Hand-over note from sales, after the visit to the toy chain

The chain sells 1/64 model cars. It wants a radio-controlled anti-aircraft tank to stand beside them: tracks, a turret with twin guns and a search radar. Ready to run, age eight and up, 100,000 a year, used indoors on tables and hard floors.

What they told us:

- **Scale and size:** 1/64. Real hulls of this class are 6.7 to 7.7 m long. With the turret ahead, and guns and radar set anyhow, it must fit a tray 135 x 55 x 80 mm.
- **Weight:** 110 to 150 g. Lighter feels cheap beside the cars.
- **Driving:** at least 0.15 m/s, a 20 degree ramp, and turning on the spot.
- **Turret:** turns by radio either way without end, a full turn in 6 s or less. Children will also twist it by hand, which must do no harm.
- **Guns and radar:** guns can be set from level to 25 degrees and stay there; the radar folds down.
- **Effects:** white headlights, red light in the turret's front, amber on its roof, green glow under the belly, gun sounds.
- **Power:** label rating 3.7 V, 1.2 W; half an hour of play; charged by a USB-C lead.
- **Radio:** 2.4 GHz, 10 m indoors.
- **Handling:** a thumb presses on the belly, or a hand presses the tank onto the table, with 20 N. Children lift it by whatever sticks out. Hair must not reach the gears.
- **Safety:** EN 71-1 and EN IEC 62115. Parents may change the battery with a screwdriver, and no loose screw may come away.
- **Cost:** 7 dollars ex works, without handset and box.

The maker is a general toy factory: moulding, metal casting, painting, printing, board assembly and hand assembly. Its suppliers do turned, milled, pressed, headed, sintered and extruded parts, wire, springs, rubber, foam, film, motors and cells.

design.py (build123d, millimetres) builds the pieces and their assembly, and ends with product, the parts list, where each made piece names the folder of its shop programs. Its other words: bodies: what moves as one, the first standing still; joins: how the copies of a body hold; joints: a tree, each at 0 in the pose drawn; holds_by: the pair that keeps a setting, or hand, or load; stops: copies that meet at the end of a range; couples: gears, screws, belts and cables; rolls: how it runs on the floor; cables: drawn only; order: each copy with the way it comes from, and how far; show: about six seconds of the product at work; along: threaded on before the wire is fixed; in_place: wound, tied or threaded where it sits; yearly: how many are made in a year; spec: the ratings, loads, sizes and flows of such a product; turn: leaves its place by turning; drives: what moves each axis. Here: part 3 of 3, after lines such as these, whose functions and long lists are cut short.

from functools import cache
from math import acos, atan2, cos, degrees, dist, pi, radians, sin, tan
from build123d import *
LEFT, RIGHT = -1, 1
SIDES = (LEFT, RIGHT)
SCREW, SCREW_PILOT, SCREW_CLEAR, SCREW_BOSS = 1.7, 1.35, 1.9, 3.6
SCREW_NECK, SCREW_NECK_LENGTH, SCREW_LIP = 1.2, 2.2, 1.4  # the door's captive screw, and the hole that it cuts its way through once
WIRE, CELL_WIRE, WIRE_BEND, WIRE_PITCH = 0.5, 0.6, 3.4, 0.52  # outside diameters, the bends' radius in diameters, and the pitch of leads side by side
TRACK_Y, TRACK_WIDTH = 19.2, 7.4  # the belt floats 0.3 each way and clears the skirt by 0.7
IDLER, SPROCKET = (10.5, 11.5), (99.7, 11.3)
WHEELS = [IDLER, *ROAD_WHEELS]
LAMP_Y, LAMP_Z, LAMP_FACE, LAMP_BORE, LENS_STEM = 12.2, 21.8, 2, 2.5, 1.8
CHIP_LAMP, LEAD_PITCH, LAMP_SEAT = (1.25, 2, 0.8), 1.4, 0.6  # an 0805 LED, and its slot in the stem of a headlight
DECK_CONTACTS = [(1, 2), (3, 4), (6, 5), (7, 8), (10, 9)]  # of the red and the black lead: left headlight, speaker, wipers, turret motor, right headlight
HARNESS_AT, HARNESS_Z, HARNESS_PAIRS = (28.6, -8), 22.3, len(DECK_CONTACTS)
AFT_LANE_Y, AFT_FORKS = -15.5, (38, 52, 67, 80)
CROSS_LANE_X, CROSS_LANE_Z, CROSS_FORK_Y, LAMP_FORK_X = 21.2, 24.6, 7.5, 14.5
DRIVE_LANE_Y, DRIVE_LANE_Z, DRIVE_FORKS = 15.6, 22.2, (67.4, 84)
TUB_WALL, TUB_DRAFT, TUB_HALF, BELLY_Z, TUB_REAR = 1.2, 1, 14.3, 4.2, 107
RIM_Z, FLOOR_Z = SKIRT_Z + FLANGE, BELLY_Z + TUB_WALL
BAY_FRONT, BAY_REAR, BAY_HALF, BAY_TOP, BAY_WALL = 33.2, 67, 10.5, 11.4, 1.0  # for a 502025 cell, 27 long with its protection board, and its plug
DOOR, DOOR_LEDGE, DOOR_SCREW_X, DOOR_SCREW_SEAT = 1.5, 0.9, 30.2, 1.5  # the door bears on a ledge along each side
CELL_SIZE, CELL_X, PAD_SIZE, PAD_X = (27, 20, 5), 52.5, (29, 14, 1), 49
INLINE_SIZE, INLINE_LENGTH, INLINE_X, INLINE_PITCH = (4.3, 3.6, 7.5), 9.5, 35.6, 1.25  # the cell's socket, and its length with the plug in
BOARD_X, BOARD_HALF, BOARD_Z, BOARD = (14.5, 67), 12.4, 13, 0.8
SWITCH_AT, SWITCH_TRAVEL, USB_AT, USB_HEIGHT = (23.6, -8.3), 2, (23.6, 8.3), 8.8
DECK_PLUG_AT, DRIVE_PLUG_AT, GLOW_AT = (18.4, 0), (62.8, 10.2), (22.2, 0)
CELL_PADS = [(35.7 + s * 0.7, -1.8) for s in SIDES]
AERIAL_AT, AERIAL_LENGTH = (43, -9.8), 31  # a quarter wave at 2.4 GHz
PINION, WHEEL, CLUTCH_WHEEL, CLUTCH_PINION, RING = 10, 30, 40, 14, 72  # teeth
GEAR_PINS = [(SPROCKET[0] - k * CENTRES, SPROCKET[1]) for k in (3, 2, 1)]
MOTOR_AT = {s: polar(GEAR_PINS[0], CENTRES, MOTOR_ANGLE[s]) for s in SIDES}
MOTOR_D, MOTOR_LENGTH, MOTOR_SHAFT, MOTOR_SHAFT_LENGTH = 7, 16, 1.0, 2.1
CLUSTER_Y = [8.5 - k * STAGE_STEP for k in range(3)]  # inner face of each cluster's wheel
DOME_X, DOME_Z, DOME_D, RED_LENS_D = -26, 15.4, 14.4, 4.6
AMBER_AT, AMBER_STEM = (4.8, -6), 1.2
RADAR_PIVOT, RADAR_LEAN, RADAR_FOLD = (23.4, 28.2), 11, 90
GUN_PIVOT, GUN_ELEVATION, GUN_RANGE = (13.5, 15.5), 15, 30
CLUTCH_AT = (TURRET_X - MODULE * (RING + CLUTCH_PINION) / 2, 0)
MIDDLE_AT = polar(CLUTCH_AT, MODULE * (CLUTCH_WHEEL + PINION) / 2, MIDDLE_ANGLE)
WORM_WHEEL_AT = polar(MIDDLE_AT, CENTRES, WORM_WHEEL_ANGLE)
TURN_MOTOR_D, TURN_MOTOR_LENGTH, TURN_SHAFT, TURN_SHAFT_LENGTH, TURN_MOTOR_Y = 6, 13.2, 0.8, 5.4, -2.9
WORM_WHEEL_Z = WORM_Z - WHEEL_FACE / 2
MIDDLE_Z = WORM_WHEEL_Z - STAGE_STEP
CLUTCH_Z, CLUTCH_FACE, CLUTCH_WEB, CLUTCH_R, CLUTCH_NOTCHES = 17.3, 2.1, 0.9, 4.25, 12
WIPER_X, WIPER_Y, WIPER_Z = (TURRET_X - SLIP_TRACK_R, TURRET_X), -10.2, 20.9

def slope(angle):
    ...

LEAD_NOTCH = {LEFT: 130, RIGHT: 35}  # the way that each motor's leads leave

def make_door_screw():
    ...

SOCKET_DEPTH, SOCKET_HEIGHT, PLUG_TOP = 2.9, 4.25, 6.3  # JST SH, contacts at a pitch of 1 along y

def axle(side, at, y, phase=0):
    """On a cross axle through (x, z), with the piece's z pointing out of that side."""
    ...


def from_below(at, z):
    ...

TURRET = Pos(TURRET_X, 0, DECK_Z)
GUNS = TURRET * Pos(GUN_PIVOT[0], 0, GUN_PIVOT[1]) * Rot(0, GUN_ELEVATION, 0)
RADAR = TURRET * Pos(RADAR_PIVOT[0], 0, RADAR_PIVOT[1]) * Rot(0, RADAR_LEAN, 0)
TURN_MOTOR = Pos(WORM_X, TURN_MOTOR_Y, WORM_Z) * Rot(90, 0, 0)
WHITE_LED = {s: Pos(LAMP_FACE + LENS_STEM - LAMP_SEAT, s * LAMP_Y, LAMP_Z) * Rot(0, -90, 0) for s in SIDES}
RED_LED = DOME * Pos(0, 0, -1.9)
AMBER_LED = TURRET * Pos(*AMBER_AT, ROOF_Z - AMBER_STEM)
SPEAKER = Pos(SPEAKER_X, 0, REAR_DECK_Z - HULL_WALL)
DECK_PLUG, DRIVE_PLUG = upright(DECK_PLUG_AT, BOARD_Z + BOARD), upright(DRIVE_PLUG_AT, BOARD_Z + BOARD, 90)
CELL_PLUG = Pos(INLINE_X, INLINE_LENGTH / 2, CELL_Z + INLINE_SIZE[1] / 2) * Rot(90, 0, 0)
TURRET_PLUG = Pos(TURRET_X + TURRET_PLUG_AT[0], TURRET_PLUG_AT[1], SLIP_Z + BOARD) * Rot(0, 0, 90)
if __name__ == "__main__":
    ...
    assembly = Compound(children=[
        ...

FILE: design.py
        from_below((DOOR_SCREW_X, 0), BELLY_Z + DOOR_SCREW_SEAT) * make_door_screw(),  # Door screw-1
    ])


def made(name, material, finish, **more):
    return {name: {"folder": name.lower().replace(" ", "_"), "material": material, "finish": finish, **more}}


def bought(name, what, finish, material, grams, **more):
    return {name: {"bought": what, "finish": finish, "material": material, "grams": grams, **more}}


def copies(piece, *numbers):
    return [f"{piece}-{n}" for n in numbers]


def hinge(name, at, axis, on="hull", **more):
    return {"name": name, "type": "hinge", "on": on, "moves": name, "at": list(at), "axis": axis, **more}


def put(names, way, travel):
    return {"put": [names] if isinstance(names, str) else names, "from": way, "travel": travel}


def group(name, first, *steps):
    return {"group": name, "steps": [{"put": [first]}, *steps]}


OLIVE, DARK_OLIVE, BLACK, WHITE = "#4b6238 plastic", "#36462f plastic", "#1b1d1c plastic", "#ece9df plastic"
ACETAL, STEEL = "acetal (POM)", "cold-heading steel C10C"
TRACK_MOTOR, TURRET_MOTOR = "coreless DC motor 716, 3.7 V 1 W, 25000 rpm, knurled shaft 1 x 2.1", "coreless DC motor 614, 3.7 V 0.4 W, 22000 rpm, shaft 0.8 x 5.4"
SWITCH = "slide switch SS12D00G5"
UP, DOWN, AHEAD, BEHIND, ACROSS = [0, 0, 1], [0, 0, -1], [-1, 0, 0], [1, 0, 0], [0, -1, 0]
OUT = {s: [0, s, 0] for s in SIDES}
NAME, NUMBER = {LEFT: "left", RIGHT: "right"}, {LEFT: 1, RIGHT: 2}
WHEEL_NUMBERS = {LEFT: range(1, 7), RIGHT: range(7, 13)}
STAGE_NUMBERS = {LEFT: (1, 2, 3), RIGHT: (4, 5, 6)}

bodies, joints, couples, joins, gearbox_steps, running_gear_steps = {"hull": ["Lower hull-1"]}, [], [], [], [], []
for s in SIDES:
    side, n = NAME[s], NUMBER[s]
    bodies[f"{side} sprocket"] = [f"Sprocket-{n}", f"Output shaft-{n}", f"Output gear-{n}"]
    joints.append(hinge(f"{side} sprocket", axle(s, SPROCKET, TRACK_Y).position, ACROSS))
    train = [(f"{side} sprocket", f"Output gear-{n}")]
    for k in (2, 1, 0):
        train.append((f"{side} gear {k + 1}", f"Cluster gear-{STAGE_NUMBERS[s][k]}"))
        bodies[train[-1][0]] = [train[-1][1]]
        joints.append(hinge(train[-1][0], axle(s, GEAR_PINS[k], CLUSTER_Y[k]).position, ACROSS))
    train.append((f"{side} motor", f"Motor pinion-{n}"))
    bodies[f"{side} motor"] = [f"Track rotor-{n}", f"Motor pinion-{n}"]
    joints.append(hinge(f"{side} motor", axle(s, MOTOR_AT[s], 0).position, ACROSS))
    couples += [{"follows": b, "drive": a, "ratio": -WHEEL / PINION, "between": [pinion, wheel]} for (a, wheel), (b, pinion) in zip(train, train[1:])]
    for k, (number, at) in enumerate(zip(WHEEL_NUMBERS[s], WHEELS)):
        name = f"{side} wheel {k}" if k else f"{side} idler"
        bodies[name] = [f"Wheel-{number}"]
        joints.append(hinge(name, axle(s, at, TRACK_Y).position, ACROSS))
        couples.append({"follows": name, "drive": f"{side} sprocket", "between": [f"Wheel-{number}", f"Sprocket-{n}"], "belt": f"Track-{n}"})
        joins.append([f"Hub pin-{number}", "Lower hull-1", "press"])
    joins += [
        [f"Track motor-{n}", "Gearbox frame-1", "glue"], [f"Motor pinion-{n}", f"Track rotor-{n}", "press"],
        [f"Output gear-{n}", f"Output shaft-{n}", "press"], [f"Sprocket-{n}", f"Output shaft-{n}", "press"],
        [f"Headlight lens-{n}", "Upper hull-1", "glue"], [f"White LED-{n}", f"Headlight lens-{n}", "glue"], [f"Front block-{n}", "Upper hull-1", "glue"],
        [f"Sight-{n}", "Dome mount-1", "glue"], [f"{side.title()} smoke launcher-1", "Turret shell-1", "glue"],
        [f"Barrel-{n}", f"{side.title()} gun pod-1", "snap"],
    ]
    gearbox_steps += [
        put(copies("Pin", *STAGE_NUMBERS[s]), OUT[s], 12),
        put(f"Motor pinion-{n}", OUT[s], 5),
        group(f"{side} output", f"Output shaft-{n}", put(f"Output gear-{n}", OUT[-s], 8)),
        put(f"@{side} output", OUT[s], 14),
        *[put(f"Cluster gear-{k}", OUT[s], 10) for k in STAGE_NUMBERS[s][::-1]],
        put(f"{side.title()} gearbox cover-1", OUT[s], 16),
        put(copies("Screw", 2 * n - 1, 2 * n), OUT[s], 8),
    ]
    running_gear_steps += [put(f"Sprocket-{n}", OUT[s], 12), put(copies("Wheel", *WHEEL_NUMBERS[s]), OUT[s], 12), put(copies("Hub pin", *WHEEL_NUMBERS[s]), OUT[s], 12)]


def wire(colour, *corners, body="hull", d=WIRE):
    """A lead that runs straight from corner to corner and is rounded at each."""
    points = [Vector(corner) for corner in corners]
    ways = [(b - a).normalized() for a, b in zip(points, points[1:])]
    through = [(points[0], ways[0])]
    for corner, a, b in zip(points[1:], ways, ways[1:]):
        setback = WIRE_BEND * d * slope(a.get_angle(b) / 2)
        through += [(corner - a * setback, a), (corner + b * setback, b)]
    through.append((points[-1], ways[-1]))
    return {"d": d, "finish": f"{colour} rubber", "through": [[body, list(point), list(way)] for point, way in through]}


def on(place, x, y, z):
    return (place * Pos(x, y, z)).position


def harness(lane, t):
    """The corners of one of the deck's leads, from its contact round the service loop and through the first fork."""
    shift, z = (lane - HARNESS_PAIRS // 2) * WIRE_PITCH, HARNESS_Z + t * WIRE_PITCH / 2
    contact, out, turn, back = DECK_CONTACTS[lane][t > 0] - HARNESS_PAIRS - 0.5, DECK_PLUG_AT[0] + 4.6 - shift, 17 + shift, HARNESS_AT[0] + shift
    return [on(DECK_PLUG, 0, contact, PLUG_TOP), (DECK_PLUG_AT[0], contact, z), (out, contact, z), (out, turn, z), (back, turn, z)]


def loop(shift, *corners):
    """Corners in the turret, moved a little so that a pair's two leads lie side by side."""
    return [on(TURRET, x + shift, y + shift, z + shift) for x, y, z in corners]


# Rails: the cell gives 3.7 V, 0.32 A in play and 0.95 A with all motors stalled, through the cell plug and an AO3401A.
#   The slide switch is the stop: it works that transistor's gate, and cuts all drives.
#   The MCP1700 makes 3 V, 15 mA, for the nRF52810 and the bridges' logic; USB-C brings 5 V, 0.15 A, to the MCP73831 charger.
# Track motors: 0.27 A at stall, a DRV8837 each, on the four leads of the drive plug.
# Turret motor: 0.11 A at stall, a DRV8837, on contacts 7 and 8 of the deck plug.
# Speaker: pulses of 0.2 A through 10 ohm and an AO3400A, on contacts 3 and 4.
# Lamps: 10 mA each, all on a second AO3400A; headlights on contacts 1 and 10 (red, anodes) and 2 and 9, turret lamps on 6 (red, to the slip ring's outer track) and 5 (to its centre).
# Aerial: a wire on the controller's matching network. There are no brakes or encoders; the controller measures the cell's and the charger's volts.
# The deck's ten leads lie in one loop, 55 long, so that the deck lies beside the tub while its plug is pushed in.
# The turret's leads let their plug hang 20 below its place, and the cell's socket comes right out of the belly on its own.
aerial_z = BOARD_Z + BOARD + 1.8
cables = [wire("white", (*AERIAL_AT, BOARD_Z + BOARD), (*AERIAL_AT, aerial_z), (AERIAL_AT[0] - 5, -BOARD_HALF, aerial_z), (AERIAL_AT[0] + 1.5 - AERIAL_LENGTH, -BOARD_HALF, aerial_z))]
for t, colour in ((-1, "red"), (1, "black")):
    half, pair = t / 2, t * WIRE_PITCH / 2
    # Board to cell socket, and cell plug to cell
    back, front, (pad_x, pad_y), high = *(on(CELL_PLUG, t * INLINE_PITCH / 2, 0, z) for z in (0, INLINE_LENGTH)), CELL_PADS[t > 0], BOARD_Z - 0.65
    cables += [
        wire(colour, (pad_x, pad_y, BOARD_Z), (pad_x, pad_y, 10.1), (back.X, 5, high), (back.X, 9.6, high), (back.X, 9.6, back.Z), back, d=CELL_WIRE),
        wire(colour, front, (front.X, -9.6, front.Z), (front.X, -9.6, high), (front.X, -7, high), (front.X, -3.7 - 0.7 * half, 10.7), (CELL_X - CELL_SIZE[0] / 2, -3.7 - 0.7 * half, 10.7), d=CELL_WIRE),
    ]
    # Track motors: outward from their plug and along the flange, outside the ring gear
    for s in SIDES:
        tail = axle(s, MOTOR_AT[s], -MOTOR_LENGTH / 2 - 0.45, LEAD_NOTCH[s])
        contact, y, z = on(DRIVE_PLUG, 0, -s - half, PLUG_TOP), DRIVE_LANE_Y - pair, DRIVE_LANE_Z + s * WIRE_PITCH / 2
        outside = on(tail, (7.2 if s == LEFT else 9) - s * pair, -s * pair, 0)
        cables.append(wire(colour, contact, (contact.X, contact.Y, z), (contact.X, y, z), (outside.X, y, z), outside, on(tail, 1.05, -s * pair, 0)))
    # Deck: left headlight, speaker, wipers, turret motor and right headlight
    left_lamp, speaker, wiper, motor, right_lamp = (harness(lane, t) for lane in range(HARNESS_PAIRS))
    z, aft, cross = HARNESS_Z + pair, AFT_LANE_Y + WIRE_PITCH / 2, CROSS_LANE_Z + pair
    lamp = {s: [(LAMP_FORK_X + 2, s * LAMP_Y + pair, LAMP_Z), (LAMP_FORK_X - 2, s * LAMP_Y + pair, LAMP_Z), *[on(WHITE_LED[s], 0, t * LEAD_PITCH / 2, -back) for back in (5, CHIP_LAMP[2])]] for s in SIDES}
    tag, tail = on(SPEAKER, -5.8, t * 1.5, -2.6), on(TURN_MOTOR, -1.05, pair, -TURN_MOTOR_LENGTH - 0.45)
    tab = Vector(WIPER_X[t > 0] + 0.8 * t, WIPER_Y + 2.1, WIPER_Z - WIRE / 2)
    lane_x = right_lamp[-1][0]
    cables += [
        wire(colour, *left_lamp, (left_lamp[-1][0], pair - LAMP_Y, z), *lamp[LEFT]),
        wire(colour, *speaker, (speaker[-1][0], aft - WIRE_PITCH, z), (85 - pair, aft - WIRE_PITCH, z), (85 - pair, tag.Y, 24.2), tag - (2.5, 0, 1), tag),
        wire(colour, *wiper, (wiper[-1][0], aft, z), (tab.X + 2.6 * t, aft, z), tab + (2.6 * t, 0, 0), tab),
        wire(colour, *motor, (motor[-1][0], -13.4, z), (32.7, -13.4, z), (32.7, tail.Y, tail.Z), tail),
        wire(colour, *right_lamp, (lane_x, -9.4, z), (lane_x, -12.4, cross), (lane_x, -15, cross), (CROSS_LANE_X + pair, -15, cross), (CROSS_LANE_X + pair, -CROSS_FORK_Y - 2, CROSS_LANE_Z), (CROSS_LANE_X + pair, LAMP_Y + pair, CROSS_LANE_Z), *lamp[RIGHT]),
    ]
    # Turret lamps, each with a loop in the shell
    amber_leg, red_leg = on(AMBER_LED, 0, t * LEAD_PITCH / 2, -CHIP_LAMP[2]), on(RED_LED, 0, -t * 1.27, -4)
    red, amber = on(TURRET_PLUG, 0, 1 - half, PLUG_TOP), on(TURRET_PLUG, 0, half - 1, PLUG_TOP)
    red_loop = loop(pair, (-1, 7, 9), (4, 7, 9), (4, 7, DOME_Z), (-7, 7, DOME_Z))
    amber_loop = loop(pair, (1, -7.5, 9), (-7.5, -7.5, 9), (-7.5, -1.7, 9), (-7.5, -1.7, 13), (AMBER_AT[0], -1.7, 13))
    cables += [
        wire(colour, red, (red.X, red.Y, red_loop[0].Z), *red_loop, (red_loop[-1].X, red_leg.Y, red_leg.Z), red_leg, body="turret"),
        wire(colour, amber, (amber.X, amber.Y, amber_loop[0].Z), *amber_loop, (amber_leg.X, amber_leg.Y, amber_loop[-1].Z), amber_leg, body="turret"),
    ]

product = {
    "name": "Mini RC anti-aircraft tank, 1/64",
    "yearly": 100000,
    "pieces": {
        **made("Upper hull", "zinc", "#4b6238 paint"),
        **made("Lower hull", "ABS", OLIVE),
        **made("Battery door", "ABS", OLIVE),
        **made("Underglow window", "PC", "#39e07c plastic"),
        **made("Headlight lens", "PC", "#e4f3ff plastic"),
        **made("Front block", "ABS", "#2b2c2e plastic"),
        **made("Track", "TPE", "black rubber"),
        **made("Wheel", "ABS", "#41563a plastic"),
        **made("Hub pin", STEEL, "nickel"),
        **made("Sprocket", ACETAL, DARK_OLIVE),
        **made("Gearbox frame", "PA6", WHITE),
        **made("Left gearbox cover", "PA6", WHITE),
        **made("Right gearbox cover", "PA6", WHITE),
        **made("Motor pinion", "PA6", WHITE),
        **made("Cluster gear", ACETAL, WHITE),
        **made("Output gear", "PA6", WHITE),
        **made("Output shaft", STEEL, "nickel"),
        **made("Main board", "FR4", "green"),
        **made("Cell pad", "foam", "black foam"),
        **made("Turret gearbox", "ABS", BLACK),
        **made("Turret gearbox lid", "PA6", BLACK),
        **made("Clutch wheel", "PA6", WHITE),
        **made("Clutch pinion", ACETAL, WHITE),
        **made("Wiper", "phosphor bronze", "gold", flexible=True),  # formed 0.7 higher than it sits, and presses with 0.13 N
        **made("Ring gear", ACETAL, BLACK),
        **made("Slip ring", "FR4", "green"),
        **made("Turret base", "ABS", OLIVE),
        **made("Turret shell", "ABS", OLIVE),
        **made("Friction pad", "rubber", "black rubber"),
        **made("Dome mount", "ABS", DARK_OLIVE),
        **made("Dome", "ABS", "#3f4d39 plastic"),
        **made("Red lens", "PC", "#f0203c plastic"),
        **made("Amber lens", "PC", "#ffb21e plastic"),
        **made("Sight", "ABS", DARK_OLIVE),
        **made("Left smoke launcher", "ABS", DARK_OLIVE),
        **made("Right smoke launcher", "ABS", DARK_OLIVE),
        **made("Radar mast", "ABS", OLIVE),
        **made("Radar panel", "PA6", OLIVE),
        **made("Radar screen", "PET", "#453a66 plastic"),
        **made("Cross shaft", "PA6", WHITE),
        **made("Left gun pod", "PA6", OLIVE),
        **made("Right gun pod", "PA6", OLIVE),
        **made("Barrel", "PA6", "#232a22 plastic"),
        "Screw": {"bought": "TAPPING 1.7x5"},
        **bought("Door screw", "captive tapping screw 1.7 x 6, necked to 1.2 under the head", "zinc steel", "steel", 0.13, threads=[{"male": True, "d": SCREW, "pitch": -0.765, "from": [0, 0, -SCREW_NECK_LENGTH], "to": [0, 0, -6]}]),
        "Gun screw": {"bought": "TAPPING 1.4x6"},
        "Ring screw": {"bought": "TAPPING 1.4x6"},
        "Wiper screw": {"bought": "TAPPING 1.4x4"},
        "Pin": {"bought": "ISO2338 1x10"},
        "O-ring": {"bought": "ORING 1x1"},
        **bought("Track motor", TRACK_MOTOR, "nickel", "steel", 2.7),
        **bought("Track rotor", TRACK_MOTOR, "steel", "steel", 0.1),
        **bought("Turret motor", TURRET_MOTOR, "nickel", "steel", 1.6),
        **bought("Turret rotor", TURRET_MOTOR, "steel", "steel", 0.07),
        **bought("Worm", "worm, module 0.3, one start, bore 0.8", "brass", "brass", 0.3),
        **bought("Cell", "lithium polymer cell 502025, 3.7 V 200 mAh, with protection board and PTC thermistor in series", "aluminium", "aluminium", 4.6),
        **bought("Speaker", "speaker 15 mm, 8 ohm 0.25 W", "nickel", "steel", 1.4),
        **bought("White LED", "white LED 0805 with leads, 3 V 10 mA", "clear", "epoxy", 0.005),
        **bought("Amber LED", "amber LED 0805 with leads, 2 V 10 mA", "#ffb21e plastic", "epoxy", 0.005),
        **bought("Red LED", "red LED 3 mm, 2 V 10 mA", "#f0203c plastic", "epoxy", 0.1),
        **bought("Green LED", "green LED 3 mm, 3 V 10 mA", "#39e07c plastic", "epoxy", 0.1),
        **bought("Switch", SWITCH, "nickel", "steel", 0.3),
        **bought("Switch knob", SWITCH, BLACK, "PA6", 0.05),
        **bought("USB socket", "USB-C socket, upright, 8.8 high, 6 contacts, 5 V", "nickel", "stainless steel", 0.6),
        **bought("Cell socket", "inline socket, pitch 1.25, 2 poles, with leads", WHITE, "PA6", 0.1),
        **bought("Cell plug", "inline plug, pitch 1.25, 2 poles", WHITE, "PA6", 0.05),
        **bought("Socket", "JST SH socket BM04B, 4 poles", WHITE, "PA6", 0.1),
        **bought("Plug", "JST SH plug SHR-04V, 4 poles", WHITE, "PA6", 0.05),

        **bought("Deck socket", "JST SH socket BM10B, 10 poles", WHITE, "PA6", 0.2),
        **bought("Deck plug", "JST SH plug SHR-10V, 10 poles", WHITE, "PA6", 0.1),
    },
    "bodies": {
        **bodies,
        "turret": [
            "Turret base-1", "Turret shell-1", "Ring gear-1", "Slip ring-1", *copies("Ring screw", 1, 2), "Socket-2", "Plug-2", "Friction pad-1", "Dome mount-1", "Dome-1", "Red lens-1",
            "Red LED-1", "Amber lens-1", "Amber LED-1", *copies("Sight", 1, 2), "Left smoke launcher-1", "Right smoke launcher-1", "Radar mast-1", "Pin-10", *copies("O-ring", 1, 2), *copies("Screw", 10, 11, 12, 13),
        ],
        "clutch": ["Clutch pinion-1", "Clutch wheel-1"],  # they turn as one, but click past each other when the turret is forced
        "middle gear": ["Cluster gear-8"],
        "worm wheel": ["Cluster gear-7"],
        "worm": ["Turret rotor-1", "Worm-1"],
        "guns": ["Cross shaft-1", "Left gun pod-1", "Right gun pod-1", *copies("Barrel", 1, 2), *copies("Gun screw", 1, 2)],
        "radar": ["Radar panel-1", "Radar screen-1"],
        "switch": ["Switch knob-1"],
    },
    "joins": [
        *joins,
        *[[name, "Main board-1", "solder"] for name in ("Switch-1", "USB socket-1", "Green LED-1", "Deck socket-1", "Socket-1")],
        ["Socket-2", "Slip ring-1", "solder"],
        ["Cell plug-1", "Cell socket-1", "press"], ["Deck plug-1", "Deck socket-1", "press"], ["Plug-1", "Socket-1", "press"], ["Plug-2", "Socket-2", "press"],  # they hold by friction and pull out again
        ["Underglow window-1", "Lower hull-1", "glue"], ["Cell pad-1", "Battery door-1", "glue"], ["Speaker-1", "Upper hull-1", "glue"],
        ["Turret motor-1", "Turret gearbox-1", "glue"], ["Worm-1", "Turret rotor-1", "press"],
        ["Friction pad-1", "Turret base-1", "glue"], ["Dome mount-1", "Turret shell-1", "glue"], ["Dome-1", "Dome mount-1", "glue"], ["Red lens-1", "Dome-1", "glue"],
        ["Red LED-1", "Dome mount-1", "glue"], ["Amber lens-1", "Turret shell-1", "glue"], ["Amber LED-1", "Amber lens-1", "glue"],
        ["Radar mast-1", "Turret shell-1", "glue"], ["Pin-10", "Radar mast-1", "glue"], ["Radar screen-1", "Radar panel-1", "glue"],
    ],
    "joints": [
        *joints,
        hinge("turret", TURRET.position, UP),
        hinge("clutch", (*CLUTCH_AT, CLUTCH_Z), UP),
        hinge("middle gear", (*MIDDLE_AT, MIDDLE_Z), UP),
        hinge("worm wheel", (*WORM_WHEEL_AT, WORM_WHEEL_Z), UP),
        hinge("worm", TURN_MOTOR.position, ACROSS),
        hinge("guns", GUNS.position, [0, 1, 0], "turret", range=[-GUN_ELEVATION, GUN_RANGE - GUN_ELEVATION], holds_by=["Friction pad-1", "Cross shaft-1"]),
        hinge("radar", RADAR.position, [0, 1, 0], "turret", range=[-RADAR_LEAN, RADAR_FOLD - RADAR_LEAN], holds_by=["O-ring-1", "Radar panel-1"]),
        {"name": "switch", "type": "slide", "on": "hull", "moves": "switch", "at": [*SWITCH_AT, BOARD_Z - 2], "axis": BEHIND, "range": [0, SWITCH_TRAVEL], "holds_by": ["Switch-1", "Switch knob-1"]},
    ],
    "stops": [
        *[{"joint": "guns", "at": at, "between": ["Cross shaft-1", "Turret base-1"]} for at in (-GUN_ELEVATION, GUN_RANGE - GUN_ELEVATION)],
        *[{"joint": "radar", "at": at, "between": ["Radar panel-1", "Radar mast-1"]} for at in (-RADAR_LEAN, RADAR_FOLD - RADAR_LEAN)],
        *[{"joint": "switch", "at": at, "between": ["Switch knob-1", "Switch-1"]} for at in (0, SWITCH_TRAVEL)],
    ],
    # Each train is listed from its output back to its motor, which in truth drives it
    "couples": [
        *couples,
        {"follows": "clutch", "drive": "turret", "ratio": -RING / CLUTCH_PINION, "between": ["Clutch pinion-1", "Ring gear-1"]},
        {"follows": "middle gear", "drive": "clutch", "ratio": -CLUTCH_WHEEL / PINION, "between": ["Cluster gear-8", "Clutch wheel-1"]},
        {"follows": "worm wheel", "drive": "middle gear", "ratio": -WHEEL / PINION, "between": ["Cluster gear-7", "Cluster gear-8"]},
        {"follows": "worm", "drive": "worm wheel", "ratio": -WHEEL, "between": ["Worm-1", "Cluster gear-7"]},
    ],
    # The turret motor gives 0.03 mN m at 22000 rpm, through 1851 : 1 at 25 %; the clutch slips at 17 mN m either way (11 to 28 with friction), and the turret asks 1.
    "drives": [
        *[{"joint": f"{NAME[s]} sprocket", "by": [f"Track motor-{NUMBER[s]}", f"Track rotor-{NUMBER[s]}"], "rated": 0.0038, "peak": 0.012, "speed": 1850} for s in SIDES],
        {"joint": "turret", "by": ["Turret motor-1", "Turret rotor-1"], "rated": 0.008, "peak": 0.01, "speed": 71},
    ],
    "rolls": {"along": AHEAD, "wheels": [[f"{NAME[s]} sprocket", f"Sprocket-{NUMBER[s]}"] for s in SIDES]},
    "cables": cables,
    "order": [
        {"put": ["Lower hull-1"]},
        put("Underglow window-1", UP, 16),
        group("track gearbox", "Gearbox frame-1", *[put([f"Track motor-{NUMBER[s]}", f"Track rotor-{NUMBER[s]}"], OUT[-s], 22) for s in SIDES], *gearbox_steps),
        put("@track gearbox", UP, 18),
        put(copies("Screw", 5, 6), UP, 12),
        *running_gear_steps,
        group("main board", "Main board-1", put(["Switch-1", "Switch knob-1"], DOWN, 5), put(["USB socket-1", "Green LED-1"], DOWN, 5), put(["Deck socket-1", "Socket-1"], UP, 5)),
        put("@main board", UP, 20),
        put(copies("Screw", 7, 8, 9), UP, 12),
        put("Plug-1", UP, 8),
        {"put": copies("Track", 1, 2), "in_place": "wound"},  # closed belts, stretched on over the wheels
        group(
            "deck", "Upper hull-1",
            put(copies("Headlight lens", 1, 2), AHEAD, 8),
            {"put": copies("White LED", 1, 2), "path": [[1, 0, 0], [0, 0, -8]]},
            put(copies("Front block", 1, 2), AHEAD, 6),
            put("Speaker-1", DOWN, 16),
            group(
                "turret", "Turret shell-1",
                put("Amber lens-1", UP, 6),
                group("dome head", "Dome mount-1", put("Red LED-1", BEHIND, 18), *[put(f"Sight-{NUMBER[s]}", OUT[s], 6) for s in SIDES], group("dome", "Dome-1", put("Red lens-1", BEHIND, 9)), put("@dome", AHEAD, 6)),
                put("@dome head", AHEAD, 8),  # the lamps' plug and the amber LED go in ahead of it, through its window
                put("Amber LED-1", DOWN, 22),
                *[put(f"{NAME[s].title()} smoke launcher-1", OUT[s], 4) for s in SIDES],
                group("radar", "Radar mast-1", put("Radar panel-1", UP, 6), put(copies("O-ring", 1, 2), BEHIND, 5), put("Pin-10", OUT[RIGHT], 18), put("Radar screen-1", [-1, 0, slope(RADAR_LEAN)], 4)),
                put("@radar", UP, 8),
                put("Cross shaft-1", DOWN, 18),  # the shell lies open, on its back, until the guns are screwed to their shaft
                *[step for s in SIDES for step in (
                    group(f"{NAME[s]} gun", f"{NAME[s].title()} gun pod-1", put(f"Barrel-{NUMBER[s]}", [-1, 0, slope(GUN_ELEVATION)], 14)),
                    put(f"@{NAME[s]} gun", OUT[s], 9),
                )],
                put(copies("Gun screw", 1, 2), [-slope(GUN_ELEVATION), 0, -1], 18),
                group("turret floor", "Turret base-1", put("Friction pad-1", UP, 8)),
                put("@turret floor", DOWN, 14),
                put(copies("Screw", 10, 11, 12, 13), DOWN, 14),
            ),
            put("@turret", UP, 10),
            put("Ring gear-1", DOWN, 14),
            group("slip ring", "Slip ring-1", put("Socket-2", UP, 4), put("Plug-2", UP, 6)),  # the plug hangs out of the ring gear on its leads
            put("@slip ring", DOWN, 20),
            put(copies("Ring screw", 1, 2), DOWN, 18),
            group(
                "turret drive", "Turret gearbox-1",
                put(copies("Pin", 7, 8, 9), UP, 12),
                *[put(name, UP, 12) for name in ("Clutch wheel-1", "Clutch pinion-1", "Cluster gear-8", "Cluster gear-7")],
                {"group": "turret motor", "steps": [{"put": ["Turret motor-1", "Turret rotor-1"]}, put("Worm-1", ACROSS, 6)]},
                put("@turret motor", UP, 10),
                put("Turret gearbox lid-1", UP, 8),
                put(copies("Wiper", 1, 2), UP, 8),
                put(copies("Wiper screw", 1, 2), UP, 10),
            ),
            put("@turret drive", DOWN, 16),
            put(copies("Screw", 14, 15), DOWN, 10),
        ),
        put("Deck plug-1", UP, 8),
        put("@deck", UP, 20),
        put(copies("Screw", 16, 17, 18, 19), DOWN, 24),
        group("cell plug", "Cell socket-1", put("Cell plug-1", ACROSS, 5)),  # mated outside the hull, on their leads
        put("@cell plug", DOWN, 10),
        put("Cell-1", DOWN, 12),
        group("door", "Battery door-1", put("Cell pad-1", UP, 4)),
        {"put": ["@door"], "turn": {"at": [BAY_REAR, 0, FLOOR_Z], "axis": [0, 1, 0], "angle": -6}, "path": [[-1.02, 0, -0.11], [0, 0, -8]]},
        put("Door screw-1", DOWN, 12),
    ],
    "show": [
        {"light": True, "seconds": 0.4},
        {"move": {"roll": 90}, "seconds": 1.5},
        {"move": {"turret": 200, "guns": 15}, "seconds": 2.2},
        {"move": {"turret": 360, "guns": -15, "radar": 60}, "seconds": 1.8},
        {"move": {"roll": 0, "guns": 0, "radar": 0}, "seconds": 1.4},
    ],
    "spec": {"grams": 128, "size": [120, 49.5, 71], "volts": 3.7, "watts": 1.2, "run_hours": 0.5},
}
